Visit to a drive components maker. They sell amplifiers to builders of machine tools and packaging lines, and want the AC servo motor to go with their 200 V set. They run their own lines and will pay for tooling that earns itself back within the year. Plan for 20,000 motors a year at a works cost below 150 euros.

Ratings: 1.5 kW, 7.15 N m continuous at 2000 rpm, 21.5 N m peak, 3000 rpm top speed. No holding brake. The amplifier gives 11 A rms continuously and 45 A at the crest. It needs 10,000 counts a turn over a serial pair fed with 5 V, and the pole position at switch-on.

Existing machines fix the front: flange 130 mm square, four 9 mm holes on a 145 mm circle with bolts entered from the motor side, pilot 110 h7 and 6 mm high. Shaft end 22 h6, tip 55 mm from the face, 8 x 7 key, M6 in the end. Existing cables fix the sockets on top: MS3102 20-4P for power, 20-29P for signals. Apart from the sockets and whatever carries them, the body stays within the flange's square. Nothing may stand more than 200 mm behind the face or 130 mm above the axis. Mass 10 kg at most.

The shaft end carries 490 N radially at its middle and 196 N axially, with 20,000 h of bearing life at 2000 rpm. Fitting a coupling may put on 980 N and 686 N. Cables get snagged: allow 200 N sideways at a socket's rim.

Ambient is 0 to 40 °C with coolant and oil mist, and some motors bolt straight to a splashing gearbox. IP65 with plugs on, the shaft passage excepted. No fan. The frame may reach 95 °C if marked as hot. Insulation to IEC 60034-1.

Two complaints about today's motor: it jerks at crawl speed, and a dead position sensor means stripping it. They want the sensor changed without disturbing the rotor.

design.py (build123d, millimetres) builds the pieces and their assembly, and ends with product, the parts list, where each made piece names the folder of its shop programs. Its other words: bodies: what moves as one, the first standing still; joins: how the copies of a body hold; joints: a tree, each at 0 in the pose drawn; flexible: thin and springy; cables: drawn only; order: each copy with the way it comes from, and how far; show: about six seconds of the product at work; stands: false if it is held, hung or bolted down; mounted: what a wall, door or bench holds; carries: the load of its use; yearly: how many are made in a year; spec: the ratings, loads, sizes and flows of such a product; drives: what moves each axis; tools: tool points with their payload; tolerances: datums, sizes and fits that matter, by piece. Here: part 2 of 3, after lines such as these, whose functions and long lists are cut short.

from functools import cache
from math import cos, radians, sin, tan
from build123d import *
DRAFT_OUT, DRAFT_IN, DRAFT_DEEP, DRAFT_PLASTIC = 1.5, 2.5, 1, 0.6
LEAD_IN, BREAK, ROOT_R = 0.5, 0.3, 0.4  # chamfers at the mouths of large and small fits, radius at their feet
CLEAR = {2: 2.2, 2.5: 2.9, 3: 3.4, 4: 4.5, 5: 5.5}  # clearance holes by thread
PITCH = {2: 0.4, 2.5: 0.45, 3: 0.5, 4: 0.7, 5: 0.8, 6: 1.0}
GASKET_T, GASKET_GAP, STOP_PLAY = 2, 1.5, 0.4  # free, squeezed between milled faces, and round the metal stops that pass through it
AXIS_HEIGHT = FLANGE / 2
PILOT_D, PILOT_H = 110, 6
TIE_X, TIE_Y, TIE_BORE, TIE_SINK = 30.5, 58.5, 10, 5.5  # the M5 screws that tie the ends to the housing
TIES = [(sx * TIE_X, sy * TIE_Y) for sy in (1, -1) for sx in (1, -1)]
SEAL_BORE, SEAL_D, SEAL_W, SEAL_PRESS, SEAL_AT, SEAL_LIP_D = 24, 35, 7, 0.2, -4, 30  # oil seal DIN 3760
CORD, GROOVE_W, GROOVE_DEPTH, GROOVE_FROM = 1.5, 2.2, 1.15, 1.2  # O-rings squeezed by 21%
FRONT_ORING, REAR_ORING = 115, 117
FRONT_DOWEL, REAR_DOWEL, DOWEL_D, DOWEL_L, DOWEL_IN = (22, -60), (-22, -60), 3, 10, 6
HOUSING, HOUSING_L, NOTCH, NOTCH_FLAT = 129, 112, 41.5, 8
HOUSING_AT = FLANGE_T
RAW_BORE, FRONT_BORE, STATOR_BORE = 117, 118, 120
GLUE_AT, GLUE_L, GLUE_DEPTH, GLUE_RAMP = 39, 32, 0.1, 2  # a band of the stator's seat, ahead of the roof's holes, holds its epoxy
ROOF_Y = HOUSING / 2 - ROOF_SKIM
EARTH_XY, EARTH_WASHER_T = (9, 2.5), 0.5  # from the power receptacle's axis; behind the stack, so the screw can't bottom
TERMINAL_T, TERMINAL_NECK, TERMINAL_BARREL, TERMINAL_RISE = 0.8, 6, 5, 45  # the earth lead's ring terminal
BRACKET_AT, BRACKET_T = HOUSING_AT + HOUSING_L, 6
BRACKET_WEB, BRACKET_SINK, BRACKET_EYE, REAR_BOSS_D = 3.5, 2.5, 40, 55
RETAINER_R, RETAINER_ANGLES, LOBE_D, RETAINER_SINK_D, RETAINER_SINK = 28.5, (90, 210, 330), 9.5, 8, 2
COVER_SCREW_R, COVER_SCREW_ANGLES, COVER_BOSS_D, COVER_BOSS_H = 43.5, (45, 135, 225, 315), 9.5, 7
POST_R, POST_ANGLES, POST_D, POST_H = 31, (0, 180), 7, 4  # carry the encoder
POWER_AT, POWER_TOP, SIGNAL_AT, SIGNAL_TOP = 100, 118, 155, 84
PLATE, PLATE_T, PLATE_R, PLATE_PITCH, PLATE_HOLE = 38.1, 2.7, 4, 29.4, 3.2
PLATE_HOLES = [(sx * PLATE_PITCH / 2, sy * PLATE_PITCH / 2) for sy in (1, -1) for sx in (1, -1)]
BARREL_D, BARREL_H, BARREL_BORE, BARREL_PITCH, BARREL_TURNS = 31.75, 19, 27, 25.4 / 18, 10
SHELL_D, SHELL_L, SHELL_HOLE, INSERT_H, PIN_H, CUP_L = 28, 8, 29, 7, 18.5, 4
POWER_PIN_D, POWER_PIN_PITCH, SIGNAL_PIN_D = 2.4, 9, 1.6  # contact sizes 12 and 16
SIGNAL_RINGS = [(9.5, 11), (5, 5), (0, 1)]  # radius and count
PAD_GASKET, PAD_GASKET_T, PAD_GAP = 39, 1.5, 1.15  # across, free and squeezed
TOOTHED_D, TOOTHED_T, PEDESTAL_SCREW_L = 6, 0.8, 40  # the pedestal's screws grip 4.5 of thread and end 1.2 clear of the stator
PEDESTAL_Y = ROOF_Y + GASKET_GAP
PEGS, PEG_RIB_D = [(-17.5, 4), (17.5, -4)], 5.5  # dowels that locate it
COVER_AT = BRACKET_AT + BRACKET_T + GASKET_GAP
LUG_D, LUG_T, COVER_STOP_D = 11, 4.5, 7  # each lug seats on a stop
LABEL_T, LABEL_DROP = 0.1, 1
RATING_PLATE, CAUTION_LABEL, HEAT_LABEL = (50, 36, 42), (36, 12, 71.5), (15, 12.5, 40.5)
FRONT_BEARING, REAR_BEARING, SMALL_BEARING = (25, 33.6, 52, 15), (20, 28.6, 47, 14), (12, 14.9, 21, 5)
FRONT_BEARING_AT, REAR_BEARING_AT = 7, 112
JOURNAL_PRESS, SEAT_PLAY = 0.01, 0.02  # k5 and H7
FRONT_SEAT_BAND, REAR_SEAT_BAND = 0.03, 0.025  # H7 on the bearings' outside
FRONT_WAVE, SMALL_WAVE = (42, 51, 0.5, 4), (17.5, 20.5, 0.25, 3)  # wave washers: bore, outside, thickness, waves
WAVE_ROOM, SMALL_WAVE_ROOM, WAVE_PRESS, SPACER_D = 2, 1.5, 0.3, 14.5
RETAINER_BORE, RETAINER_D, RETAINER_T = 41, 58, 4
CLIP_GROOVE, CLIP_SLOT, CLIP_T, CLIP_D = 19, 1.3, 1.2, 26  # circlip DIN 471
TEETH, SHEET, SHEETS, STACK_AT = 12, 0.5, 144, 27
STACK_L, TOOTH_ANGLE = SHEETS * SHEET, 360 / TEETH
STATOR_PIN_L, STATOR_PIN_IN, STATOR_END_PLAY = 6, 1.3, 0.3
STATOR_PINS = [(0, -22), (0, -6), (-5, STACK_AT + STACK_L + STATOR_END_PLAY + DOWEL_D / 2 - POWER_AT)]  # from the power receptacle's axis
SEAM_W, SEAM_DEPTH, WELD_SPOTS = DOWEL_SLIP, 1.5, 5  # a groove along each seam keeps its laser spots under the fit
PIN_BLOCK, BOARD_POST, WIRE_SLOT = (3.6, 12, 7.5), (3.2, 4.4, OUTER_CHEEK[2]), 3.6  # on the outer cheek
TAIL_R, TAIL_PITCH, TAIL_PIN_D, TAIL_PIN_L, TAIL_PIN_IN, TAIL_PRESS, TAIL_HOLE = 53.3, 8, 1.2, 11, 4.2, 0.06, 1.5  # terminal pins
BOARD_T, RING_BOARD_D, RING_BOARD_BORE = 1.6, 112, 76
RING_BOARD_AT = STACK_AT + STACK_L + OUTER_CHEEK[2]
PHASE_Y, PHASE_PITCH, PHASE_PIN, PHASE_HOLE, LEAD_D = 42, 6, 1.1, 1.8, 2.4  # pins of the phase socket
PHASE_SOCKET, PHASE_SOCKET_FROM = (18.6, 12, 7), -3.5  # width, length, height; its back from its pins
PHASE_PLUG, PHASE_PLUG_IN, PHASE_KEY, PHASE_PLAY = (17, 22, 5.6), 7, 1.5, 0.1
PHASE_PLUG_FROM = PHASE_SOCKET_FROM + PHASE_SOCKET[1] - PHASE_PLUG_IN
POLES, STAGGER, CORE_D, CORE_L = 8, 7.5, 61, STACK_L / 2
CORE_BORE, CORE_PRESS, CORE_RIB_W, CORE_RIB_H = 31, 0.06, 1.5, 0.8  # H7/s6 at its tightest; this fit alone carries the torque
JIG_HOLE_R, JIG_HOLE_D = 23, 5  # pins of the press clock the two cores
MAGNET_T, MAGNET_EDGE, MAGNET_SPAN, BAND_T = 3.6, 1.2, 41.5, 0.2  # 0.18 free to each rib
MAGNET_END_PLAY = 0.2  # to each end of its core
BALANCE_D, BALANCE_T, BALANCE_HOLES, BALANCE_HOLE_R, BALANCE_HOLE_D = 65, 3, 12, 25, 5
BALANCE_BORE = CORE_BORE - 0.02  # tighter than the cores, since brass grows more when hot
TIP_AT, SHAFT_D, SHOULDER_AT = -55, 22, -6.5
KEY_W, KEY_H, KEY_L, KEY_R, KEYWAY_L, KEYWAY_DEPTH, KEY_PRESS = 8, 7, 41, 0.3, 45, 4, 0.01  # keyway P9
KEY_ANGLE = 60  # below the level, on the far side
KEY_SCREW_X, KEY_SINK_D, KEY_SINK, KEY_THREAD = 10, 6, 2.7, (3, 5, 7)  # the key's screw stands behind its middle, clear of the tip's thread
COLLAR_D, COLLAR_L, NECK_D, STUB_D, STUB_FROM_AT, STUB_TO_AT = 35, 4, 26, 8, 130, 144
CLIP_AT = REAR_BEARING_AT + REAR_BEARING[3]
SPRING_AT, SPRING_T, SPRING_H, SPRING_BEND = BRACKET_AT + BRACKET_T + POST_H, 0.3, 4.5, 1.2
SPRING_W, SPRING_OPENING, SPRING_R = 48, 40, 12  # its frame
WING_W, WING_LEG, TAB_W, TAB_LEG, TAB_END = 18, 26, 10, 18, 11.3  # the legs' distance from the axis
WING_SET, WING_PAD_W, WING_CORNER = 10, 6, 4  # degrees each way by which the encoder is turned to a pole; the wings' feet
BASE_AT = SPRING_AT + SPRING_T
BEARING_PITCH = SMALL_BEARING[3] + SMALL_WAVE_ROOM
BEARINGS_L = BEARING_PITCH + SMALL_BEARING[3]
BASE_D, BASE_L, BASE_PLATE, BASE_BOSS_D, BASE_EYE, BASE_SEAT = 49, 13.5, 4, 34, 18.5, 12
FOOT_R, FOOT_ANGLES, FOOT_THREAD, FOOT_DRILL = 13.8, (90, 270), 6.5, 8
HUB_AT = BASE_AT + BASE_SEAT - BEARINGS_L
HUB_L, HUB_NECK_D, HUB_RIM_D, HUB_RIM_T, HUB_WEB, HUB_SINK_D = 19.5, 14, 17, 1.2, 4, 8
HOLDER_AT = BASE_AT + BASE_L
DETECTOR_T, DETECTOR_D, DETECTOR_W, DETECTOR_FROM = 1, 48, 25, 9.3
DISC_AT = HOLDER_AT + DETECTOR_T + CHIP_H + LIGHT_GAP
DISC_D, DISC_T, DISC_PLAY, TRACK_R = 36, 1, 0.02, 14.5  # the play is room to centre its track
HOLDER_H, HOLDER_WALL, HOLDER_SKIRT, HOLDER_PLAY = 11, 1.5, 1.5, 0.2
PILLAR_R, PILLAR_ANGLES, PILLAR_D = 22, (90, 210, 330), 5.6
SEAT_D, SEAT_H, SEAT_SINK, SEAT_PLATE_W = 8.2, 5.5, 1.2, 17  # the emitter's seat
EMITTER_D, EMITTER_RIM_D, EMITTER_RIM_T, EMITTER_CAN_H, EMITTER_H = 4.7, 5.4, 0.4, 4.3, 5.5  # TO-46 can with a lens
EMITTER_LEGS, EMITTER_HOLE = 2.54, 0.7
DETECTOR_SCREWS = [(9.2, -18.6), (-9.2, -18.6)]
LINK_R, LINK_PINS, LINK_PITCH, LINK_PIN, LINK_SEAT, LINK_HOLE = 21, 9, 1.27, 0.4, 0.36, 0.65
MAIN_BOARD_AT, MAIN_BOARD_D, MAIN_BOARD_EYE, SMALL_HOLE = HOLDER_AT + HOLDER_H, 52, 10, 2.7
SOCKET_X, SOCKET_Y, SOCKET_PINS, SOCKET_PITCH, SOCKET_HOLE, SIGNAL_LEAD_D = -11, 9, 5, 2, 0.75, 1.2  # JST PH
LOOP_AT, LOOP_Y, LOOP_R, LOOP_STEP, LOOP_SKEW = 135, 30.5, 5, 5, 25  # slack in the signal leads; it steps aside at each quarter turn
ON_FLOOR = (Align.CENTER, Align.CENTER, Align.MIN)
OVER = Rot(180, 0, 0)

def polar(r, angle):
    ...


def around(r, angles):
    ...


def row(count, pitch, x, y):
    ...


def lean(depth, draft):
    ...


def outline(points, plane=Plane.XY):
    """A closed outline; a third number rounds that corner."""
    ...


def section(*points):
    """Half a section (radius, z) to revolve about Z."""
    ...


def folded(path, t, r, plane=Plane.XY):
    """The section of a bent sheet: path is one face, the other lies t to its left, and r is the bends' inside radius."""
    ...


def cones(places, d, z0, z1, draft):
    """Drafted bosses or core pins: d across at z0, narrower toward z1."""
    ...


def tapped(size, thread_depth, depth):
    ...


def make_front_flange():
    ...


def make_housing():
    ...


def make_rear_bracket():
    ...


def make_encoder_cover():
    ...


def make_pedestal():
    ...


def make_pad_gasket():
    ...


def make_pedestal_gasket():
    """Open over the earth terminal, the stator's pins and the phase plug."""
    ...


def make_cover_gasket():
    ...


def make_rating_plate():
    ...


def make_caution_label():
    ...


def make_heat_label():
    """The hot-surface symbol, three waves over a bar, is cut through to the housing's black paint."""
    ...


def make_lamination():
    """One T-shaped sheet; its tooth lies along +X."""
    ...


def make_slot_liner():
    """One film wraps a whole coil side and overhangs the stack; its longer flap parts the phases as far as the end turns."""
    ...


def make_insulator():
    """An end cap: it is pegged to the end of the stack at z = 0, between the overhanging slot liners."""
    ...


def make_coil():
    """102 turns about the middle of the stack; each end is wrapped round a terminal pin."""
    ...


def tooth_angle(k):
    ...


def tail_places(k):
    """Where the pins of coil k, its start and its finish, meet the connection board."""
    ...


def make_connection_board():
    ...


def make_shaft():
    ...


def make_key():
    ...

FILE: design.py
def core_outline(plane=Plane.XY):
    with BuildSketch(plane) as sketch:
        Circle(CORE_D / 2)
        with PolarLocations(CORE_D / 2, POLES, 180 / POLES):
            RectangleRounded(2 * CORE_RIB_H, CORE_RIB_W, 0.3)
    return sketch.sketch


def jig_holes():
    """Half the stagger off a pole: the second core, turned over on the same pins, is staggered."""
    return around(JIG_HOLE_R, (STAGGER / 2, 180 + STAGGER / 2))


def make_rotor_core():
    bore = CORE_BORE / 2
    with BuildPart() as core:
        extrude(core_outline(), amount=CORE_L)
        revolve(section((0, 0), (bore + LEAD_IN, 0), (bore, LEAD_IN), (bore, CORE_L - LEAD_IN), (bore + LEAD_IN, CORE_L), (0, CORE_L)), Axis.Z, mode=Mode.SUBTRACT)
        with Locations(*jig_holes()):
            Hole(JIG_HOLE_D / 2)
    return core.part


def make_magnet():
    r, half = CORE_D / 2, MAGNET_SPAN / 2
    with BuildPart() as magnet:
        with BuildSketch():
            with BuildLine():
                seat = ThreePointArc(polar(r, -half), (r, 0), polar(r, half))
                crown = ThreePointArc(polar(r + MAGNET_EDGE, -half), (r + MAGNET_T, 0), polar(r + MAGNET_EDGE, half))
                Line(seat @ 0, crown @ 0)
                Line(seat @ 1, crown @ 1)
            make_face()
        extrude(amount=CORE_L - 2 * MAGNET_END_PLAY, dir=(0, 0, 1))
    return magnet.part


def ring(bore, d, length):
    with BuildPart() as part:
        revolve(section((bore / 2, 0), (d / 2, 0), (d / 2, length), (bore / 2, length)), Axis.Z)
    return part.part


def make_magnet_band():
    return ring(CORE_D + 2 * MAGNET_T, CORE_D + 2 * (MAGNET_T + BAND_T), STACK_L - 2 * MAGNET_END_PLAY)


def make_balance_ring():
    bore = BALANCE_BORE / 2
    with BuildPart() as disc:
        revolve(section((bore, 0), (BALANCE_D / 2, 0), (BALANCE_D / 2, BALANCE_T), (bore + LEAD_IN, BALANCE_T), (bore, BALANCE_T - LEAD_IN)), Axis.Z)
        with PolarLocations(BALANCE_HOLE_R, BALANCE_HOLES):
            Hole(BALANCE_HOLE_D / 2)  # take balancing putty
    return disc.part


def make_bearing_retainer():
    with BuildPart() as plate:
        with BuildSketch() as sketch:
            Circle(RETAINER_D / 2)
            with Locations(*around(RETAINER_R, RETAINER_ANGLES)):
                Circle(LOBE_D / 2 + 1.5)
            fillet([v for v in sketch.vertices() if abs(Vector(v).length - RETAINER_D / 2) < 0.01 and v.Y != 0], 3)
            Circle(RETAINER_BORE / 2, mode=Mode.SUBTRACT)
        extrude(amount=RETAINER_T)
        with Locations(*around(RETAINER_R, RETAINER_ANGLES)):
            Hole(4 / 2)
    return plate.part


# ---------------------------------------------------------------- encoder

def wing_path():
    """(distance from the axis, z) of a wing's underside: from the frame, down its leg, to its foot on the bracket."""
    frame, leg = SPRING_H - SPRING_T, WING_LEG - SPRING_T
    return [(SPRING_W / 2, frame), (leg, frame), (leg, 0), (POST_R + WING_PAD_W / 2, 0)]


def tab_path():
    """The same of a tab: from its foot under the base, up its leg, to the frame."""
    frame, leg = SPRING_H - SPRING_T, TAB_LEG + SPRING_T
    return [(TAB_END, 0), (leg, 0), (leg, frame), (SPRING_OPENING / 2, frame)]


def wing_slots():
    return [Edge.make_three_point_arc(*around(POST_R, (a - WING_SET, a, a + WING_SET))) for a in POST_ANGLES]


def spring_frame(plane=Plane.XY):
    with BuildSketch(plane) as sketch:
        RectangleRounded(SPRING_W, SPRING_W, SPRING_R)
        RectangleRounded(SPRING_OPENING, SPRING_OPENING, SPRING_R, mode=Mode.SUBTRACT)
    return sketch.sketch


def make_encoder_spring():
    """A frame on four upright legs. The wings' legs bend along X and the tabs' along Y, about 200 N/mm, while all four take the torque edgewise."""
    with BuildPart() as spring:
        extrude(spring_frame(Plane.XY.offset(SPRING_H - SPRING_T)), amount=SPRING_T)
        for path, width, angles in ((wing_path(), WING_W, POST_ANGLES), (tab_path(), TAB_W, FOOT_ANGLES)):
            for angle in angles:
                extrude(folded(path, SPRING_T, SPRING_BEND, Plane.XZ.rotated((0, 0, angle))), amount=width / 2, both=True)
        fillet(spring.edges().filter_by(Axis.Z).filter_by(lambda edge: abs(edge.center().X) > POST_R), WING_CORNER)
        with BuildSketch():
            for arc in wing_slots():
                SlotArc(arc, PLATE_HOLE)
            with Locations(*around(FOOT_R, FOOT_ANGLES)):
                Circle(SMALL_HOLE / 2)
        extrude(amount=SPRING_T, mode=Mode.SUBTRACT)
    return spring.part


def make_encoder_base():
    seat, step, r, boss = (SMALL_BEARING[2] + SEAT_PLAY) / 2, BASE_L - BASE_PLATE, BASE_D / 2, BASE_BOSS_D / 2
    with BuildPart() as base:
        revolve(section((seat + BREAK, 0), (boss - BREAK, 0), (boss, BREAK), (boss, step, ROOT_R), (r, step), (r, BASE_L - LEAD_IN), (r - LEAD_IN, BASE_L),
                        (BASE_EYE / 2, BASE_L), (BASE_EYE / 2, BASE_SEAT), (seat, BASE_SEAT), (seat, BREAK)), Axis.Z)
        for places, size in ((around(PILLAR_R, PILLAR_ANGLES), 2.5), (DETECTOR_SCREWS, 2)):
            with Locations(*places):
                Hole(size / 2)
        with Locations(Plane.XY.rotated((180, 0, 0))), Locations(*around(FOOT_R, FOOT_ANGLES)):
            add(tapped(2.5, FOOT_THREAD, FOOT_DRILL), mode=Mode.SUBTRACT)
    return base.part


def make_encoder_hub():
    r, shoulder, rim, socket = (SMALL_BEARING[0] - SEAT_PLAY) / 2, BEARINGS_L, DISC_AT - HUB_AT, STUB_TO_AT - HUB_AT
    with BuildPart() as hub:
        revolve(section((STUB_D / 2 + BREAK, 0), (r - BREAK, 0), (r, BREAK), (r, shoulder), (HUB_NECK_D / 2, shoulder), (HUB_NECK_D / 2, rim - HUB_RIM_T),
                        (HUB_RIM_D / 2, rim - HUB_RIM_T), (HUB_RIM_D / 2, rim), (r, rim), (r, HUB_L - BREAK), (r - BREAK, HUB_L),
                        (HUB_SINK_D / 2, HUB_L), (HUB_SINK_D / 2, socket + HUB_WEB), (CLEAR[4] / 2, socket + HUB_WEB), (CLEAR[4] / 2, socket),
                        (STUB_D / 2, socket), (STUB_D / 2, BREAK)), Axis.Z)
    return hub.part


def make_encoder_disc():
    return ring(SMALL_BEARING[0] + DISC_PLAY, DISC_D, DISC_T)


def holder_bore(z):
    return (BASE_D + HOLDER_PLAY) / 2 - lean(z, DRAFT_PLASTIC)


def make_emitter_holder():
    """A dust ring round the disc, with pillars for the main board and a seat for the emitter."""
    low, high, seat = holder_bore(-HOLDER_SKIRT), holder_bore(HOLDER_H), [(0, -TRACK_R)]
    with BuildPart() as holder:
        with BuildSketch(Plane.XY.offset(HOLDER_H)):
            with Locations((0, -TRACK_R - 6)):
                RectangleRounded(SEAT_PLATE_W, 12, 2)
            Circle(high + HOLDER_WALL / 2, mode=Mode.INTERSECT)
            with Locations((0, -LINK_R)):
                RectangleRounded(LINK_PINS * LINK_PITCH + 1, 2.4, 0.8, mode=Mode.SUBTRACT)
        extrude(amount=-HOLDER_WALL)
        revolve(section((low, -HOLDER_SKIRT), (low + HOLDER_WALL, -HOLDER_SKIRT), (high + HOLDER_WALL, HOLDER_H), (high, HOLDER_H)), Axis.Z)
        pillar = PILLAR_D + 2 * lean(HOLDER_H, DRAFT_PLASTIC)
        with BuildSketch(Plane.XY.offset(HOLDER_H)), PolarLocations(PILLAR_R, len(PILLAR_ANGLES), PILLAR_ANGLES[0]):
            Circle(pillar / 2)
            Rectangle(high + HOLDER_WALL / 2 - PILLAR_R, pillar, align=(Align.MIN, Align.CENTER))
        extrude(amount=-HOLDER_H, taper=DRAFT_PLASTIC)
        add(cones(seat, SEAT_D, HOLDER_H, HOLDER_H - SEAT_H, DRAFT_PLASTIC))
        add(cones(around(PILLAR_R, PILLAR_ANGLES), CLEAR[2.5] + 0.1, 0, HOLDER_H, DRAFT_PLASTIC), mode=Mode.SUBTRACT)
        add(cones(seat, EMITTER_RIM_D + 0.3, HOLDER_H, HOLDER_H - SEAT_SINK, DRAFT_PLASTIC), mode=Mode.SUBTRACT)
        add(cones(seat, EMITTER_D + 0.15, HOLDER_H - SEAT_SINK, HOLDER_H - SEAT_H, DRAFT_PLASTIC), mode=Mode.SUBTRACT)
    return holder.part


def make_detector_board():
    with BuildPart() as board:
        with BuildSketch() as sketch:
            Circle(DETECTOR_D / 2)
            with Locations((0, -DETECTOR_FROM - DETECTOR_D / 2)):
                Rectangle(DETECTOR_W, DETECTOR_D, mode=Mode.INTERSECT)
            fillet([v for v in sketch.vertices() if abs(v.X) > 1], 1)
            with Locations(*DETECTOR_SCREWS):
                Circle(CLEAR[2] / 2, mode=Mode.SUBTRACT)
        extrude(amount=DETECTOR_T)
    return board.part


def make_main_board():
    with BuildPart() as board:
        with BuildSketch():
            Circle(MAIN_BOARD_D / 2)
            for places, d in (([(0, 0)], MAIN_BOARD_EYE), (around(PILLAR_R, PILLAR_ANGLES), SMALL_HOLE), (row(2, EMITTER_LEGS, 0, -TRACK_R), EMITTER_HOLE),
                              (row(LINK_PINS, LINK_PITCH, 0, -LINK_R), LINK_HOLE), (row(SOCKET_PINS, SOCKET_PITCH, SOCKET_X, SOCKET_Y), SOCKET_HOLE)):
                with Locations(*places):
                    Circle(d / 2, mode=Mode.SUBTRACT)
        extrude(amount=BOARD_T)
    return board.part


# ---------------------------------------------------------------- bought parts

# Inserts 20-4 and 20-29 of MIL-STD-1651: on the mating face the letters run clockwise from the key, which stands at +Y
POWER_PINS = [(sx * POWER_PIN_PITCH / 2, sy * POWER_PIN_PITCH / 2) for sx, sy in ((1, 1), (1, -1), (-1, -1), (-1, 1))]  # A, B, C, D
SIGNAL_PINS = [polar(r, 90 - k * 360 / count) for r, count in SIGNAL_RINGS for k in range(count)]
SIGNAL_LETTERS = "ABCDEFGHJKLMNPRST"


def receptacle(pins, pin_d):
    r, top = BARREL_D / 2, PLATE_T + BARREL_H
    first = top - 2.5 - BARREL_TURNS * BARREL_PITCH
    crests = [p for k in range(BARREL_TURNS) for z in [first + k * BARREL_PITCH] for p in ((r, z + 0.15), (r - 0.7, z + BARREL_PITCH / 2), (r, z + BARREL_PITCH - 0.15))]
    with BuildPart() as shell:
        with BuildSketch():
            RectangleRounded(PLATE, PLATE, PLATE_R)
            with Locations(*PLATE_HOLES):
                Circle(PLATE_HOLE / 2, mode=Mode.SUBTRACT)
        extrude(amount=PLATE_T)
        revolve(section((0, -SHELL_L), (SHELL_D / 2, -SHELL_L), (SHELL_D / 2, 1), (r, 1), *crests, (r, top - 1.8), (r - 1.2, top),
                        (BARREL_BORE / 2, top), (BARREL_BORE / 2, INSERT_H), (0, INSERT_H)), Axis.Z)  # coupling thread as rings
        with Locations((0, BARREL_BORE / 2, INSERT_H)):
            Box(2.4, 2.4, top - INSERT_H - 1, align=ON_FLOOR)  # keys the plug
        with Locations(*pins):
            Hole(pin_d / 2)
    return shell.part


def make_power_receptacle():
    return receptacle(POWER_PINS, POWER_PIN_D)


def make_signal_receptacle():
    return receptacle(SIGNAL_PINS, SIGNAL_PIN_D)


def contact(d):
    with BuildPart() as pin:
        revolve(section((0, -SHELL_L - CUP_L), (0.7 * d, -SHELL_L - CUP_L), (0.7 * d, -SHELL_L), (d / 2, -SHELL_L), (d / 2, PIN_H, 0.45 * d), (0, PIN_H)), Axis.Z)
    return pin.part


def make_power_contact():
    return contact(POWER_PIN_D)


def make_signal_contact():
    return contact(SIGNAL_PIN_D)


def inner_ring(bearing):
    bore, shoulder, _, width = bearing
    with BuildPart() as part:
        add(ring(bore, shoulder, width))
        with Locations((0, 0, width / 2)):
            Torus(shoulder / 2 + width / 6, width / 4 + 0.02, mode=Mode.SUBTRACT)  # raceway
    return part.part


def outer_ring(bearing):
    """With its shields, and its balls as one ring."""
    _, shoulder, d, width = bearing
    r = shoulder / 2 + 0.3
    with BuildPart() as part:
        revolve(section((r, 0), (d / 2 - 0.3, 0), (d / 2, 0.3), (d / 2, width - 0.3), (d / 2 - 0.3, width), (r, width)), Axis.Z)
        with Locations((0, 0, width / 2)):
            Torus(shoulder / 2 + width / 6, width / 4)
    return part.part


def make_oil_seal():
    """Its closed back is at z = 0; the open side, with the sprung lip, faces the oil."""
    r, lip = (SEAL_D + SEAL_PRESS) / 2, SEAL_BORE / 2
    with BuildPart() as seal:
        revolve(section((r, 0, 0.5), (r, SEAL_W, 0.5), (r - 1.5, SEAL_W), (r - 1.5, 1.5), (lip + 2.3, 1.5), (lip + 2.3, SEAL_W - 1), (lip + 0.8, SEAL_W - 1),
                        (lip - 0.2, SEAL_W - 2.2), (lip + 1, 1.5), (lip + 1, 0)), Axis.Z)
    return seal.part


def wave_washer(bore, d, t, waves, room):
    """Drawn a little into the two faces that it presses on."""
    rise, half = room + WAVE_PRESS - t, 180 / waves
    trough, reach = bore / 2 * sin(radians(half)), lean(d / 2, half)
    crest = [(k * trough / 6, rise * (1 + cos(radians(k * 30))) / 2) for k in range(-6, 7)]
    crest = [(-d, 0), *crest, (d, 0)]
    with BuildPart() as wave:
        extrude(outline(crest + [(y, z + t) for y, z in crest[::-1]], Plane.YZ), amount=d / 2, dir=(1, 0, 0))
        extrude(outline([(0, 0), (d / 2, -reach), (d / 2, reach)]), amount=room + 1, both=True, mode=Mode.INTERSECT)
    with BuildPart() as washer:
        with PolarLocations(0, waves):
            add(wave.part)
        add(ring(bore, d, room + 1), mode=Mode.INTERSECT)
    return washer.part


def make_circlip():
    with BuildPart() as clip:
        with BuildSketch():
            with Locations((0, -1)):
                Circle(CLIP_D / 2 - 1.5)
            with Locations((0, CLIP_GROOVE / 2 + 1.5)):
                RectangleRounded(9, 5, 1.5)
            Circle(CLIP_GROOVE / 2, mode=Mode.SUBTRACT)
            with Locations((0, CLIP_D / 2)):
                Rectangle(1.5, CLIP_D / 2, mode=Mode.SUBTRACT)
            with Locations(*row(2, 5.2, 0, CLIP_GROOVE / 2 + 2)):
                Circle(1, mode=Mode.SUBTRACT)
        extrude(amount=CLIP_T)
    return clip.part


def o_ring(bore):
    with BuildPart() as part:
        Torus((bore + CORD) / 2, CORD / 2)
    return part.part


def round_pin(d, length):
    with BuildPart() as pin:
        Cylinder(d / 2, length, align=ON_FLOOR)
        chamfer(pin.edges().filter_by(GeomType.CIRCLE), 0.3)
    return pin.part


def cap_screw(d, length):
    """ISO 4762"""
    head, key = {4: (7, 3), 5: (8.5, 4)}[d]
    with BuildPart() as screw:
        revolve(section((0, -length), (0.38 * d, -length), (d / 2, 0.12 * d - length), (d / 2, 0), (head / 2, 0), (head / 2, 0.9 * d), (0.45 * head, d), (0, d)), Axis.Z)
        with BuildSketch(Plane.XY.offset(d)):
            RegularPolygon(key / 2, 6, major_radius=False)
        extrude(amount=-0.55 * d, mode=Mode.SUBTRACT)
    return screw.part


def pan_screw(d, length):
    """ISO 7045"""
    head, height = {2: (4, 1.6), 2.5: (5, 2.1), 3: (5.6, 2.4), 4: (8, 3.1)}[d]
    with BuildPart() as screw:
        revolve(section((0, -length), (0.38 * d, -length), (d / 2, 0.12 * d - length), (d / 2, 0), (head / 2, 0), (head / 2, height, 0.55 * height), (0, height)), Axis.Z)
        with BuildSketch(Plane.XY.offset(height)):
            Rectangle(head / 2, 0.2 * d)
            Rectangle(0.2 * d, head / 2)
        extrude(amount=-0.55 * height, mode=Mode.SUBTRACT)
    return screw.part


def make_pedestal_screw():
    """Its captive toothed washer bites into the receptacle's shell; the teeth are left off"""
    with BuildPart() as screw:
        with Locations((0, 0, TOOTHED_T)):
            add(pan_screw(3, PEDESTAL_SCREW_L))
        Cylinder(TOOTHED_D / 2, TOOTHED_T, align=ON_FLOOR)
    return screw.part


def make_earth_terminal():
    """Its barrel points to +Y and up."""
    with BuildPart() as terminal:
        with BuildSketch():
            Circle(4)
            Rectangle(3.4, TERMINAL_NECK + 1.5, align=(Align.CENTER, Align.MIN))
            Circle(4.3 / 2, mode=Mode.SUBTRACT)
        extrude(amount=TERMINAL_T)
        with Locations(Location((0, TERMINAL_NECK, 1.6), (TERMINAL_RISE - 90, 0, 0))):
            Cylinder(1.7, TERMINAL_BARREL, align=ON_FLOOR)
    return terminal.part


def make_emitter():
    r, rim, lens = EMITTER_D / 2, EMITTER_RIM_D / 2, EMITTER_D / 2 - 0.3
    with BuildPart() as led:
        with BuildSketch(Plane.XZ):
            with BuildLine():
                Polyline((0, EMITTER_H), (0, 0), (rim, 0), (rim, EMITTER_RIM_T), (r, EMITTER_RIM_T), (r, EMITTER_CAN_H), (lens, EMITTER_CAN_H))
                TangentArc((0, EMITTER_H), (lens, EMITTER_CAN_H), tangent=(1, 0))
            make_face()
        revolve(axis=Axis.Z)
        with Locations(*[(x, y, -3.4) for x, y in row(2, EMITTER_LEGS, 0, 0)]):
            Cylinder(0.45 / 2, 3.4, align=ON_FLOOR)
    return led.part


def phase_plug_section(play, y):
    """Two bevelled corners key the plug."""
    x, low = PHASE_PLUG[0] / 2 + play, (PHASE_SOCKET[2] - PHASE_PLUG[2]) / 2 - play
    high = PHASE_SOCKET[2] - low
    side = [(x, low), (x, high - PHASE_KEY), (x - PHASE_KEY, high)]
    return outline(side + [(-u, v) for u, v in side[::-1]], Plane.XZ.offset(-y))


def make_phase_socket():
    """Side entry; its mouth faces +Y. Contacts and the locking detent are undrawn"""
    with BuildPart() as socket:
        with Locations((0, PHASE_SOCKET_FROM)):
            Box(*PHASE_SOCKET, align=(Align.CENTER, Align.MIN, Align.MIN))
        extrude(phase_plug_section(PHASE_PLAY, PHASE_PLUG_FROM), amount=PHASE_PLUG_IN, dir=(0, 1, 0), mode=Mode.SUBTRACT)
        with Locations(*[(x, y, -BOARD_T - 1) for x, y in row(3, PHASE_PITCH, 0, 0)]):
            Box(PHASE_PIN, PHASE_PIN, BOARD_T + 1, align=ON_FLOOR)
    return socket.part


def make_phase_plug():
    with BuildPart() as plug:
        extrude(phase_plug_section(0, PHASE_PLUG_FROM), amount=PHASE_PLUG[1], dir=(0, 1, 0))
        chamfer(plug.edges().group_by(Axis.Y)[0], LEAD_IN)
    return plug.part


def make_link_spacer():
    with BuildPart() as spacer:
        with BuildSketch(Plane.XY.offset(0.5)):
            Rectangle(LINK_PINS * LINK_PITCH, 2.1)
            with Locations(*row(LINK_PINS, LINK_PITCH, 0, 0)):
                Rectangle(LINK_SEAT, LINK_SEAT, mode=Mode.SUBTRACT)
        extrude(amount=2.5)
    return spacer.part


def make_link_pin():
    """Its foot lies on a pad of the detector board, and its tip passes through the main board."""
    with BuildPart() as pin:
        Box(LINK_PIN, 2, 0.3, align=ON_FLOOR)
        Box(LINK_PIN, LINK_PIN, HOLDER_H - DETECTOR_T + BOARD_T + 1, align=ON_FLOOR)
    return pin.part


def make_lead_socket():
    """Side entry; its mouth faces +Y."""
    with BuildPart() as socket:
        with Locations((0, 2.45)):
            Box(11.9, 7.6, 4.8, align=ON_FLOOR)
        with Locations((0, 3.75, 0.6)):
            Box(10.7, 5, 3.6, align=ON_FLOOR, mode=Mode.SUBTRACT)
        with Locations((0, 3.75, 4.2)):
            Box(3, 5, 0.6, align=ON_FLOOR, mode=Mode.SUBTRACT)  # keyway
        with Locations(*[(x, y, -3.4) for x, y in row(SOCKET_PINS, SOCKET_PITCH, 0, 0)]):
            Box(0.5, 0.5, 3.4, align=ON_FLOOR)
    return socket.part


def make_lead_plug():
    with BuildPart() as plug:
        with Locations((0, 4.65, 0.6)):
            Box(10.7, 6.8, 3.6, align=ON_FLOOR)
        with Locations((0, 4.65, 4.2)):
            Box(2.8, 6.8, 0.6, align=ON_FLOOR)  # key
        with Locations((0, 7.4, 0.6)):
            Box(11.8, 1.3, 3.6, align=ON_FLOOR)  # grip
    return plug.part


# ---------------------------------------------------------------- places

MOTOR = Location(Plane((0, 0, AXIS_HEIGHT), x_dir=(-1, 0, 0), z_dir=(0, 1, 0)))
GASKET_SINK, PAD_SINK = (GASKET_T - GASKET_GAP) / 2, (PAD_GASKET_T - PAD_GAP) / 2


def at(station, xy=(0, 0), turn=0):
    """A place in the motor's own frame."""
    return MOTOR * Location((*xy, station), (0, 0, turn))


def on_top(station, height, xy=(0, 0)):
    """An upright place, height above the shaft's axis."""
    return Pos(xy[0], station + xy[1], AXIS_HEIGHT + height)


def on_side(station):
    return Location(Plane((-HOUSING / 2, station, AXIS_HEIGHT - LABEL_DROP), x_dir=(0, -1, 0), z_dir=(-1, 0, 0)))


POWER_PLATE_Y, SIGNAL_PLATE_Y = POWER_TOP - BARREL_H - PLATE_T, SIGNAL_TOP - BARREL_H - PLATE_T
STACK_END_AT, REAR_FACE_AT, BOARD_TOP_AT = STACK_AT + STACK_L, BRACKET_AT + BRACKET_T, MAIN_BOARD_AT + BOARD_T
EARTH = on_top(POWER_AT, ROOF_Y, EARTH_XY) * Rot(0, 0, 90)
PHASES = at(RING_BOARD_AT + BOARD_T, (0, PHASE_Y))
KEY = at(TIP_AT + KEY_L / 2, turn=KEY_ANGLE) * Location((KEYWAY_DEPTH - SHAFT_D / 2, 0, 0), (0, -90, 0))
ROWS = [(STACK_AT + MAGNET_END_PLAY, 0), (STACK_AT + CORE_L + MAGNET_END_PLAY, STAGGER)]

if __name__ == "__main__":
    lamination, insulator, coil, core, magnet = make_lamination(), make_insulator(), make_coil(), make_rotor_core(), make_magnet()
    balance_ring, pad_gasket, dowel, power_contact, signal_contact = make_balance_ring(), make_pad_gasket(), round_pin(DOWEL_D, DOWEL_L), make_power_contact(), make_signal_contact()
    small_inner, small_outer, link_pin = inner_ring(SMALL_BEARING), outer_ring(SMALL_BEARING), make_link_pin()
    slot_liner, terminal_pin, stator_pin = make_slot_liner(), round_pin(TAIL_PIN_D, TAIL_PIN_L), round_pin(DOWEL_D, STATOR_PIN_L)
    tie_screw, retainer_screw, cover_screw = cap_screw(5, 16), cap_screw(4, 20), cap_screw(4, 12)
    pedestal_screw, pad_screw, wing_screw = make_pedestal_screw(), pan_screw(3, 8), pan_screw(3, 6)
    foot_screw, board_screw, detector_screw = pan_screw(2.5, 6), pan_screw(2.5, 16), pan_screw(2, 5)
    teeth, groove = [tooth_angle(k) for k in range(TEETH)], GROOVE_FROM + GROOVE_W / 2
    assembly = Compound(children=[
        at(0) * make_front_flange(),  # Front flange-1
        at(HOUSING_AT) * make_housing(),  # Housing-1
        at(BRACKET_AT) * make_rear_bracket(),  # Rear bracket-1
        at(COVER_AT) * make_encoder_cover(),  # Encoder cover-1
        at(REAR_FACE_AT - GASKET_SINK) * make_cover_gasket(),  # Cover gasket-1
        *[at(TIE_SINK, p) * OVER * tie_screw for p in TIES],  # Tie screw
        *[at(REAR_FACE_AT - BRACKET_SINK, p) * tie_screw for p in TIES],  # Tie screw
        *[at(s, p) * dowel for s, p in ((HOUSING_AT + DOWEL_IN - DOWEL_L, FRONT_DOWEL), (BRACKET_AT - DOWEL_IN, REAR_DOWEL))],  # Dowel
        *[on_top(POWER_AT, PEDESTAL_Y + DOWEL_IN - DOWEL_L, p) * dowel for p in PEGS],  # Dowel
        *[on_top(POWER_AT, STATOR_BORE / 2 - STATOR_PIN_IN, p) * stator_pin for p in STATOR_PINS],  # Stator pin
        at(HOUSING_AT + groove) * o_ring(FRONT_ORING),  # Front O-ring-1
        at(BRACKET_AT - groove) * o_ring(REAR_ORING),  # Rear O-ring-1
        at(SEAL_AT + SEAL_W) * OVER * make_oil_seal(),  # Oil seal-1
        *[at(COVER_AT + LUG_T, p) * cover_screw for p in around(COVER_SCREW_R, COVER_SCREW_ANGLES)],  # Cover screw
        on_top(POWER_AT, ROOF_Y - GASKET_SINK) * make_pedestal_gasket(),  # Pedestal gasket-1
        on_top(POWER_AT, PEDESTAL_Y) * make_pedestal(),  # Pedestal-1
        *[on_top(s, y - PAD_GAP - PAD_SINK) * pad_gasket for s, y in ((POWER_AT, POWER_PLATE_Y), (SIGNAL_AT, SIGNAL_PLATE_Y))],  # Pad gasket
        on_top(POWER_AT, POWER_PLATE_Y) * make_power_receptacle(),  # Power receptacle-1
        *[on_top(POWER_AT, POWER_PLATE_Y, p) * power_contact for p in POWER_PINS],  # Power contact
        *[on_top(POWER_AT, POWER_PLATE_Y + PLATE_T, p) * pedestal_screw for p in PLATE_HOLES],  # Pedestal screw
        on_top(SIGNAL_AT, SIGNAL_PLATE_Y) * make_signal_receptacle(),  # Signal receptacle-1
        *[on_top(SIGNAL_AT, SIGNAL_PLATE_Y, p) * signal_contact for p in SIGNAL_PINS],  # Signal contact
        *[on_top(SIGNAL_AT, SIGNAL_PLATE_Y + PLATE_T, p) * pad_screw for p in PLATE_HOLES],  # Pad screw
        EARTH * make_earth_terminal(),  # Earth terminal-1
        EARTH * Pos(Z=TERMINAL_T) * ring(4.3, 8, EARTH_WASHER_T),  # Earth washer-1
        EARTH * Pos(Z=TERMINAL_T + EARTH_WASHER_T) * pan_screw(4, 6),  # Earth screw-1
        on_top(RATING_PLATE[2], HOUSING / 2) * Rot(0, 0, 90) * make_rating_plate(),  # Rating plate-1
        on_side(CAUTION_LABEL[2]) * make_caution_label(),  # Caution label-1
        on_side(HEAT_LABEL[2]) * make_heat_label(),  # Heat label-1
        *[at(STACK_AT + k * SHEET, turn=a) * lamination for a in teeth for k in range(SHEETS)],  # Lamination

        *[place * insulator for a in teeth for place in (at(STACK_AT, turn=a) * OVER, at(STACK_END_AT, turn=a))],  # Insulator
        *[at(STACK_AT + STACK_L / 2, turn=a) * side * slot_liner for a in teeth for side in (Location(), OVER)],  # Slot liner
        *[at(STACK_END_AT + PIN_BLOCK[2] - TAIL_PIN_IN, p) * terminal_pin for k in range(TEETH) for p in tail_places(k)],  # Terminal pin
        *[at(STACK_AT + STACK_L / 2, turn=a) * coil for a in teeth],  # Coil
        at(RING_BOARD_AT) * make_connection_board(),  # Connection board-1
        PHASES * make_phase_socket(),  # Phase socket-1
        PHASES * make_phase_plug(),  # Phase plug-1
        at(0, turn=KEY_ANGLE) * make_shaft(),  # Shaft-1
        KEY * make_key(),  # Key-1
        KEY * Pos(KEY_SCREW_X, 0, KEY_H - KEY_SINK) * pan_screw(3, 8),  # Key screw-1
        *[place * core for place in (at(STACK_AT), at(STACK_END_AT, turn=STAGGER) * OVER)],  # Rotor core
        *[at(s, turn=a + k * 360 / POLES) * magnet for s, a in ROWS for k in range(POLES)],  # Magnet
        at(STACK_AT + MAGNET_END_PLAY) * make_magnet_band(),  # Magnet band-1
        *[at(s) * balance_ring for s in (STACK_AT - BALANCE_T, STACK_END_AT)],  # Balance ring
        at(FRONT_BEARING_AT) * inner_ring(FRONT_BEARING),  # Front bearing inner-1
        at(FRONT_BEARING_AT) * outer_ring(FRONT_BEARING),  # Front bearing outer-1
        at(FRONT_BEARING_AT - WAVE_ROOM - WAVE_PRESS / 2) * wave_washer(*FRONT_WAVE, WAVE_ROOM),  # Wave washer-1
        at(REAR_BEARING_AT) * inner_ring(REAR_BEARING),  # Rear bearing inner-1
        at(REAR_BEARING_AT) * outer_ring(REAR_BEARING),  # Rear bearing outer-1
        at(CLIP_AT) * make_circlip(),  # Circlip-1
        at(REAR_BEARING_AT - RETAINER_T) * make_bearing_retainer(),  # Bearing retainer-1
        *[at(REAR_FACE_AT - RETAINER_SINK, p) * retainer_screw for p in around(RETAINER_R, RETAINER_ANGLES)],  # Retainer screw
        at(SPRING_AT) * make_encoder_spring(),  # Encoder spring-1
        *[at(BASE_AT, p) * wing_screw for p in around(POST_R, POST_ANGLES)],  # Wing screw
        *[at(SPRING_AT, p) * OVER * foot_screw for p in around(FOOT_R, FOOT_ANGLES)],  # Foot screw
        at(BASE_AT) * make_encoder_base(),  # Encoder base-1
        *[at(HUB_AT + k * BEARING_PITCH) * small_inner for k in range(2)],  # Encoder bearing inner
        *[at(HUB_AT + k * BEARING_PITCH) * small_outer for k in range(2)],  # Encoder bearing outer
        at(HUB_AT + SMALL_BEARING[3]) * ring(SMALL_BEARING[0], SPACER_D, SMALL_WAVE_ROOM),  # Encoder spacer-1
        at(HUB_AT + SMALL_BEARING[3] - WAVE_PRESS / 2) * wave_washer(*SMALL_WAVE, SMALL_WAVE_ROOM),  # Encoder wave washer-1
        at(HUB_AT) * make_encoder_hub(),  # Encoder hub-1
        at(STUB_TO_AT + HUB_WEB) * cap_screw(4, 12),  # Hub screw-1
        at(DISC_AT) * make_encoder_disc(),  # Encoder disc-1
        at(HOLDER_AT) * make_detector_board(),  # Detector board-1
        *[at(HOLDER_AT + DETECTOR_T, p) * detector_screw for p in DETECTOR_SCREWS],  # Detector screw
        at(HOLDER_AT + DETECTOR_T, (0, -LINK_R)) * make_link_spacer(),  # Link spacer-1
        *[at(HOLDER_AT + DETECTOR_T, p) * link_pin for p in row(LINK_PINS, LINK_PITCH, 0, -LINK_R)],  # Link pin
        at(HOLDER_AT) * make_emitter_holder(),  # Emitter holder-1
        at(MAIN_BOARD_AT - SEAT_SINK + EMITTER_RIM_T, (0, -TRACK_R)) * OVER * make_emitter(),  # Emitter-1
        at(MAIN_BOARD_AT) * make_main_board(),  # Main board-1
        *[at(BOARD_TOP_AT, p) * board_screw for p in around(PILLAR_R, PILLAR_ANGLES)],  # Board screw
        at(BOARD_TOP_AT, (SOCKET_X, SOCKET_Y)) * make_lead_socket(),  # Lead socket-1
        at(BOARD_TOP_AT, (SOCKET_X, SOCKET_Y)) * make_lead_plug(),  # Lead plug-1
    ])


def copies(name, count, first=1):
    return [f"{name}-{k}" for k in range(first, first + count)]


def sheet(tooth, k):
    return f"Lamination-{tooth % TEETH * SHEETS + k + 1}"


def put(names, way=None, travel=None, **more):
    return {"put": [names] if isinstance(names, str) else names, **({"from": list(way), "travel": travel} if way else {}), **more}


def point(place):
    return [round(v, 3) for v in place.position]


def made(folder, material, finish=None, **more):
    return {"folder": folder, "material": material, **({"finish": finish} if finish else {}), **more}


def fit(d, z, size):
    """The band on a round seat that is drawn d across, at z in its piece."""
    return {"at": [round(d / 2, 3), 0, z], "size": size}


def bearing_seat(bearing, z, band):
    """Its band starts at the bearing's own size."""
    return fit(bearing[2] + SEAT_PLAY, z + bearing[3] / 2, [-SEAT_PLAY, round(band - SEAT_PLAY, 3)])


FRONT, REAR, UP, DOWN, LEFT = (0, -1, 0), (0, 1, 0), (0, 0, 1), (0, 0, -1), (-1, 0, 0)
WELDED_SHEETS = [(2 * k + 1) * SHEETS // (2 * WELD_SPOTS) for k in range(WELD_SPOTS)]
BONDED_SHEET = round((GLUE_AT + GLUE_L / 2 - STACK_AT) / SHEET)
POWER_UNIT, SIGNAL_UNIT = "receptacle MS3102A20-4P, 4 pins, 23 A 500 V, conductive black plating", "receptacle MS3102A20-29P, 17 pins, conductive black plating"
LINK_UNIT = f"board-to-board pin header 1 x {LINK_PINS}, pitch 1.27, 1 A"
PHASE_UNIT = f"keyed locking wire-to-board connector, 3 poles, pitch {PHASE_PITCH}, 20 A 600 V, 150 C"
LOCKED_SCREWS = [("Tie screw", 8, "Housing-1"), ("Pedestal screw", 4, "Housing-1"), ("Pad screw", 4, "Encoder cover-1"), ("Cover screw", 4, "Rear bracket-1"),
                 ("Retainer screw", 3, "Bearing retainer-1"), ("Hub screw", 1, "Shaft-1"), ("Key screw", 1, "Shaft-1"), ("Wing screw", 2, "Rear bracket-1"),
                 ("Foot screw", 2, "Encoder base-1"), ("Board screw", 3, "Encoder base-1"), ("Detector screw", 2, "Encoder base-1")]


def tooth_steps(t):
    """The die stacks the sheets. The liners' flaps stand open while the coil is wound and are folded over it afterwards"""
    return [put(sheet(t, 0)), *[put(sheet(t, k), REAR, 2) for k in range(1, SHEETS)],
            put(f"Insulator-{2 * t + 1}", FRONT, 10), put(f"Insulator-{2 * t + 2}", REAR, 10), put(copies("Terminal pin", 2, 2 * t + 1), REAR, 15),
            put(copies("Slot liner", 2, 2 * t + 1), REAR, 100), put(f"Coil-{t + 1}", in_place="wound")]


def magnet_steps():
    return [put(f"Magnet-{n * POLES + k + 1}", (-cos(radians(a + k * 360 / POLES)), 0, sin(radians(a + k * 360 / POLES))), 10)
            for n, (_, a) in enumerate(ROWS) for k in range(POLES)]


def lead(d, colour, *way):
    """way: places with the lead's direction at each."""
    return {"d": d, "finish": f"{colour} plastic", "through": [["frame", point(place), [round(v, 3) for v in Vector(heading).normalized()]] for place, heading in way]}


def power_cup(pin):
    return on_top(POWER_AT, POWER_PLATE_Y - SHELL_L - CUP_L, pin)


def phase_lead(pole, pin, colour):
    """From its crimped contact in the phase plug, in two bends to a solder cup; the outer leads bow out, round the earth lead."""
    plug, cup = PHASES * Pos(pole[0], PHASE_PLUG_FROM + PHASE_PLUG[1], PHASE_SOCKET[2] / 2), power_cup(pin)
    rise, bow = cup.position - plug.position, Vector(plug.position.X / 3, 0, 0)
    return lead(LEAD_D, colour, (plug, UP),
                (Pos(plug.position + rise / 2 + bow), Vector(UP).rotate(Axis((0, 0, 0), Vector(UP).cross(rise)), 2 * rise.get_angle(Vector(UP)))), (cup, UP))


def earth_lead():
    barrel = EARTH * Location((0, TERMINAL_NECK, 1.6), (TERMINAL_RISE - 90, 0, 0)) * Pos(Z=TERMINAL_BARREL)
    return lead(LEAD_D, "green", (barrel, barrel.z_axis.direction), (power_cup(POWER_PINS[3]), UP))


def signal_lead(k, letter, colour):
    """From the plug, in a loop over the encoder that lets the cover be lifted off, to a solder cup."""
    x, y = row(SOCKET_PINS, SOCKET_PITCH, SOCKET_X, SOCKET_Y + 8.05)[k]
    plug_at, turn_at, skew = BOARD_TOP_AT + 2.4, LOOP_AT + LOOP_R, Vector(LEFT) * lean(1, LOOP_SKEW)
    loop = [(turn_at, LOOP_Y, FRONT), (LOOP_AT, LOOP_Y + LOOP_R, UP), (turn_at, LOOP_Y + 2 * LOOP_R, REAR)]
    return lead(SIGNAL_LEAD_D, colour, (at(plug_at, (x, y)), UP), (at(plug_at, (x, LOOP_Y - LOOP_R)), UP), (at(plug_at - LOOP_R, (x, LOOP_Y)), FRONT),
                *[(at(station, (x + n * LOOP_STEP, height)), skew + heading) for n, (station, height, heading) in enumerate(loop, 1)],
                (on_top(SIGNAL_AT, SIGNAL_PLATE_Y - SHELL_L - CUP_L, SIGNAL_PINS[SIGNAL_LETTERS.index(letter)]), UP))


product = {
    "name": "AC servo motor, 1.5 kW, 130 flange",
    "yearly": 20000,
    "pieces": {
        "Front flange": made("front_flange", "aluminium A380", "aluminium", inside="black paint"),  # black all over but for its turned faces
        "Housing": made("housing", "aluminium 6063-T6", "black paint"),
        "Rear bracket": made("rear_bracket", "aluminium A380", "black paint"),
        "Encoder cover": made("encoder_cover", "aluminium A380", "black paint"),
        "Pedestal": made("pedestal", "aluminium A380", "black paint"),
        "Cover gasket": made("cover_gasket", "rubber NBR", "black rubber"),
        "Pedestal gasket": made("pedestal_gasket", "rubber NBR", "black rubber"),
        "Pad gasket": made("pad_gasket", "rubber NBR", "black rubber"),
        "Rating plate": made("rating_plate", "PET", "light grey plastic"),
        "Caution label": made("caution_label", "PET", "white plastic"),
        "Heat label": made("heat_label", "PET", "yellow plastic"),
        "Lamination": made("lamination", "electrical steel M400-50A"),
        "Insulator": made("insulator", "PBT-GF30 V0", "white plastic"),
        "Slot liner": made("slot_liner", "PET", "white plastic", flexible=True),
        "Connection board": made("connection_board", "FR4"),
        "Shaft": made("shaft", "steel C45", "steel"),
        "Key": made("key", "steel C45", "steel"),
        "Rotor core": made("rotor_core", "sintered steel"),
        "Balance ring": made("balance_ring", "brass C260"),
        "Bearing retainer": made("bearing_retainer", "structural steel S355", "zinc steel"),
        "Encoder spring": made("encoder_spring", "stainless spring steel 301", flexible=True),
        "Encoder base": made("encoder_base", "aluminium 6061-T6"),
        "Encoder hub": made("encoder_hub", "stainless steel 303"),
        "Emitter holder": made("emitter_holder", "PBT-GF30", "black plastic"),
        "Detector board": made("detector_board", "FR4"),
        "Main board": made("main_board", "FR4"),
        "Coil": {"bought": "enamelled copper wire 0.67 mm, class F, 102 turns", "material": "copper", "finish": "copper", "grams": 63},
        "Terminal pin": {"bought": f"knurled bobbin pin {TAIL_PIN_D} x {TAIL_PIN_L}, tinned", "material": "brass C260", "finish": "tin", "grams": 0.1},
        "Phase socket": {"bought": PHASE_UNIT, "material": "PPS-GF40", "finish": "black plastic", "grams": 2.5},
        "Phase plug": {"bought": PHASE_UNIT, "material": "PPS-GF40", "finish": "black plastic", "grams": 3},
        "Magnet": {"bought": "NdFeB arc magnet N38SH, crowned, nickel plated", "finish": "nickel", "grams": 17.3},
        "Magnet band": {"bought": "glass-fibre banding tape 0.2 mm", "finish": "#c9b36a plastic", "grams": 5},
        "Front bearing inner": {"bought": "BEARING 6205"},
        "Front bearing outer": {"bought": "BEARING 6205"},
        "Rear bearing inner": {"bought": "BEARING 6204"},
        "Rear bearing outer": {"bought": "BEARING 6204"},
        "Encoder bearing inner": {"bought": "BEARING 6801"},
        "Encoder bearing outer": {"bought": "BEARING 6801"},
        "Wave washer": {"bought": "wave spring washer 42 x 51 x 0.5, four waves, 3.2 high when free, 170 N at 2", "material": "spring steel", "finish": "blackened steel", "flexible": True, "grams": 2.6},
        "Encoder wave washer": {"bought": "wave spring washer 17.5 x 20.5 x 0.25, three waves, 2.1 high when free, 16 N at 1.5", "material": "spring steel", "finish": "blackened steel", "flexible": True, "grams": 0.2},
        "Encoder spacer": {"bought": f"ground bearing spacer ring {SMALL_BEARING[0]} x {SPACER_D} x {SMALL_WAVE_ROOM}", "material": "stainless steel 304", "grams": 0.6},
        "Circlip": {"bought": "circlip DIN 471 20 x 1.2", "material": "spring steel", "finish": "blackened steel", "flexible": True, "grams": 1.3},
        "Oil seal": {"bought": "rotary shaft seal 24 x 35 x 7 NBR", "material": "rubber NBR", "finish": "black rubber", "grams": 6},  # steel case and garter spring undrawn
        "Front O-ring": {"bought": f"ORING {FRONT_ORING}x{CORD}", "material": "rubber NBR"},
        "Rear O-ring": {"bought": f"ORING {REAR_ORING}x{CORD}", "material": "rubber NBR"},
        "Dowel": {"bought": f"ISO2338 {DOWEL_D}x{DOWEL_L}"},
        "Stator pin": {"bought": f"ISO2338 {DOWEL_D}x{STATOR_PIN_L}"},
        # Each receptacle's shell is drawn as one with the insert that insulates its contacts
        "Power receptacle": {"bought": POWER_UNIT, "material": "aluminium A380", "finish": "black zinc", "grams": 32},
        "Power contact": {"bought": POWER_UNIT, "material": "brass C360", "finish": "silver", "grams": 1.3},
        "Signal receptacle": {"bought": SIGNAL_UNIT, "material": "aluminium A380", "finish": "black zinc", "grams": 32},
        "Signal contact": {"bought": SIGNAL_UNIT, "material": "brass C360", "finish": "silver", "grams": 0.6},
        "Earth terminal": {"bought": "ring terminal M4, 1.5 mm2", "material": "copper", "finish": "tin", "grams": 0.7},
        "Encoder disc": {"bought": "glass code disc 36 x 12.02 x 1, chrome pattern for the iC-PT3325H: 2500 lines, index and 8-pole commutation tracks", "material": "glass", "finish": "clear", "grams": 2.3},
        "Emitter": {"bought": "point-source encoder LED 460 nm, 20 mA, TO-46 can with collimating lens, beam 4 across and parallel within 0.5 degree, 125 C", "finish": "nickel", "grams": 0.4},
        "Link spacer": {"bought": LINK_UNIT, "material": "PPS-GF40", "finish": "black plastic", "grams": 0.1},
        "Link pin": {"bought": LINK_UNIT, "material": "brass C260", "finish": "gold", "grams": 0.02},
        "Lead socket": {"bought": "connector JST PH 5-way, 105 C: socket S5B-PH-K and plug PHR-5", "finish": "white plastic", "grams": 0.4},
        "Lead plug": {"bought": "connector JST PH 5-way, 105 C: socket S5B-PH-K and plug PHR-5", "finish": "white plastic", "grams": 0.3},
        "Tie screw": {"bought": "ISO4762 M5x16", "finish": "blackened steel"},
        "Retainer screw": {"bought": "ISO4762 M4x20", "finish": "blackened steel"},
        "Cover screw": {"bought": "ISO4762 M4x12", "finish": "blackened steel"},
        "Hub screw": {"bought": "ISO4762 M4x12", "finish": "blackened steel"},
        "Pedestal screw": {"bought": f"pan head screw M3 x {PEDESTAL_SCREW_L} with captive toothed washer", "finish": "blackened steel",
                           "threads": [{"male": True, "d": 3, "pitch": PITCH[3], "from": [0, 0, 0], "to": [0, 0, TOOTHED_T - PEDESTAL_SCREW_L]}]},
        "Pad screw": {"bought": "ISO7045 M3x8", "finish": "blackened steel"},
        "Key screw": {"bought": "ISO7045 M3x8", "finish": "blackened steel"},
        "Earth screw": {"bought": "ISO7045 M4x6"},
        "Earth washer": {"bought": "serrated lock washer DIN 6798 A 4.3", "material": "spring steel", "finish": "zinc steel", "grams": 0.1},  # teeth left off
        "Wing screw": {"bought": "ISO7045 M3x6"},
        "Foot screw": {"bought": "ISO7045 M2.5x6"},
        "Board screw": {"bought": "ISO7045 M2.5x16"},
        "Detector screw": {"bought": "ISO7045 M2x5"},
    },
    "bodies": {
        "frame": ["Housing-1"],
        "rotor": ["Shaft-1", "Key-1", "Key screw-1", *copies("Rotor core", 2), *copies("Magnet", 2 * POLES), "Magnet band-1", *copies("Balance ring", 2),
                  "Front bearing inner-1", "Rear bearing inner-1", "Circlip-1", "Encoder hub-1", "Hub screw-1", "Encoder disc-1", "Encoder spacer-1", *copies("Encoder bearing inner", 2)],
    },
    "joins": [
        # Each stack leaves the die interlocked and parted to its height; adhesive wicks into its edges, and the seams are laser welded in their grooves
        *[[sheet(t, k), sheet(t, k + 1), "glue"] for t in range(TEETH) for k in range(SHEETS - 1)],
        *[[sheet(t, k), sheet(t + 1, k), "weld"] for t in range(TEETH) for k in WELDED_SHEETS],
        # One-part epoxy of class F is spread on the cold stack before the hot housing goes over it, and is cured upright at 120 C:
        # it sets with the housing grown more than at full load, so the band stays under pressure at every working heat
        *[[sheet(t, BONDED_SHEET), "Housing-1", "glue"] for t in range(TEETH)],
        # The varnish dip sets each coil on its insulators, each liner in its slot and the board on its posts
        *[[f"Coil-{t + 1}", f"Insulator-{2 * t + k}", "glue"] for t in range(TEETH) for k in (1, 2)],
        *[[f"Slot liner-{2 * t + k}", sheet(t, SHEETS // 2), "glue"] for t in range(TEETH) for k in (1, 2)],
        *[["Connection board-1", f"Insulator-{2 * t + 2}", "glue"] for t in range(TEETH)],
        *[[f"Terminal pin-{2 * t + k}", other, how] for t in range(TEETH) for k in (1, 2)
          for other, how in ((f"Insulator-{2 * t + 2}", "press"), (f"Coil-{t + 1}", "solder"), ("Connection board-1", "solder"))],
        ["Phase socket-1", "Connection board-1", "solder"],
        ["Key-1", "Shaft-1", "press"],  # tapped lightly into its P9 keyway; its screw keeps it there, even on a bare shaft
        *[[name, "Shaft-1", "press"] for name in (*copies("Rotor core", 2), *copies("Balance ring", 2), "Front bearing inner-1", "Rear bearing inner-1")],
        *[[name, f"Rotor core-{k // POLES + 1}", "glue"] for k, name in enumerate(copies("Magnet", 2 * POLES))],
        *[["Magnet band-1", name, "glue"] for name in copies("Magnet", 2 * POLES)],
        ["Oil seal-1", "Front flange-1", "press"],
        *[[name, "Housing-1", "press"] for name in (*copies("Dowel", 2), *copies("Stator pin", len(STATOR_PINS)))],
        *[[name, "Pedestal-1", "press"] for name in copies("Dowel", 2, 3)],
        *[[name, "Housing-1", "glue"] for name in ("Rating plate-1", "Caution label-1", "Heat label-1")],
        *[[name, "Encoder hub-1", "glue"] for name in copies("Encoder bearing inner", 2)],
        ["Encoder bearing outer-2", "Encoder base-1", "glue"],  # the other outer ring slides, so that the wave washer preloads the pair
        ["Encoder disc-1", "Encoder hub-1", "glue"],
        # Thread locker of medium strength; it also seals the tapped holes under the receptacles
        *[[name, tapped_piece, "glue"] for screw, count, tapped_piece in LOCKED_SCREWS for name in copies(screw, count)],
        # Contacts and pins come fixed in their bought units
        *[[name, "Power receptacle-1", "press"] for name in copies("Power contact", len(POWER_PINS))],
        *[[name, "Signal receptacle-1", "press"] for name in copies("Signal contact", len(SIGNAL_PINS))],
        *[[name, other, how] for name in copies("Link pin", LINK_PINS) for other, how in (("Link spacer-1", "press"), ("Detector board-1", "solder"), ("Main board-1", "solder"))],
        *[[name, "Main board-1", "solder"] for name in ("Emitter-1", "Lead socket-1")],
    ],
    # The journals and the cores' seat are drawn at their largest, so that h5 gives them k5 and h6 gives it s6
    "tolerances": {
        "Shaft": {"features": [fit(SHAFT_D, (TIP_AT + SHOULDER_AT) / 2, "h6"), fit(CORE_BORE + CORE_PRESS, STACK_AT + CORE_L, "h6"),
                               *[fit(bearing[0] + JOURNAL_PRESS, s + bearing[3] / 2, "h5") for bearing, s in ((FRONT_BEARING, FRONT_BEARING_AT), (REAR_BEARING, REAR_BEARING_AT))]]},
        "Rotor core": {"features": [fit(CORE_BORE, CORE_L / 2, "H7")]},
        "Balance ring": {"features": [fit(BALANCE_BORE, BALANCE_T / 2, "H7")]},
        "Front flange": {"features": [fit(PILOT_D, -PILOT_H / 2, "h7"), bearing_seat(FRONT_BEARING, FRONT_BEARING_AT, FRONT_SEAT_BAND)]},
        "Rear bracket": {"features": [bearing_seat(REAR_BEARING, REAR_BEARING_AT - BRACKET_AT, REAR_SEAT_BAND)]},
    },
    "joints": [{"name": "shaft", "type": "hinge", "on": "frame", "moves": "rotor", "at": [0, 0, AXIS_HEIGHT], "axis": list(FRONT)}],
    "drives": [{"joint": "shaft", "by": ["Coil-1", "Magnet-1"], "rated": 7.15, "peak": 21.5, "speed": 3000 * 6, "brake": False}],  # by all coils and magnets
    "tools": [{"on": "Shaft-1", "at": [0, (TIP_AT + SHOULDER_AT) / 2, AXIS_HEIGHT], "payload_kg": 50}],
    # Rails, both from the amplifier in its cabinet, whose breaker and current limit protect the motor and whose stop circuit cuts the phases:
    #   200 V three-phase, 9.4 A rms and 40 A peak: power contacts A, B, C -> red, white and black leads of 1.5 mm2 -> phase plug and socket -> layers
    #     U, V, W of the connection board -> terminal pins -> four coils each -> its star layer. Contact D -> green lead -> earth terminal on the bare
    #     housing; the pedestal and the receptacle's shell are bonded to that by their bare stops and by the four screws' toothed washers.
    #   5 V, under 0.15 A: signal contacts H and G -> red and black leads -> lead plug -> main board -> 3.3 V regulator -> counter and RS-485 driver, and
    #     by the link pins -> detector, which controls the emitter's current. Position and the counter's temperature return on K and L (blue, purple);
    #     J (green) is frame ground: a pad under the upper board screw -> encoder base -> spring -> rear bracket; 10 nF couple it to 0 V.
    # There is no brake, fan or other sensor.
    # The solder cups are sleeved; phase and earth leads are 40 longer than drawn, folded into the pedestal's nose
    "cables": [
        *[phase_lead(*phase) for phase in zip(row(3, PHASE_PITCH, 0, 0), POWER_PINS, ("red", "white", "black"))],
        earth_lead(),
        *[signal_lead(k, letter, colour) for k, (letter, colour) in enumerate(zip("HGJKL", ("red", "black", "green", "blue", "purple")))],
    ],
    "order": [
        *[{"group": f"tooth {t + 1}", "steps": tooth_steps(t)} for t in range(TEETH)],
        {"group": "ring board", "steps": [put("Connection board-1"), put("Phase socket-1", REAR, 8)]},
        # The wound teeth are closed on a mandrel all at once, not one by one
        {"group": "stator", "steps": [put("@tooth 1"), *[put(f"@tooth {t + 1}", REAR, 105) for t in range(1, TEETH)], put("@ring board", REAR, 10)]},
        # "opened": each O-ring is stretched over its spigot
        {"group": "rear end", "steps": [put("Rear bracket-1"), put("Rear O-ring-1", in_place="opened")]},
        {"group": "rotor", "steps": [
            put("Shaft-1"), put("Balance ring-2", FRONT, 160), put("Rotor core-2", FRONT, 160), put("Rotor core-1", FRONT, 130),
            *magnet_steps(), put("Magnet band-1", in_place="wound"), put("Balance ring-1", FRONT, 90),
            put(["Front bearing inner-1", "Front bearing outer-1"], FRONT, 85), put("Bearing retainer-1", REAR, 40),
            put(["Rear bearing inner-1", "Rear bearing outer-1"], REAR, 40), put("Circlip-1", REAR, 25),
            put("@rear end", REAR, 40), put(copies("Retainer screw", 3), REAR, 30)]},
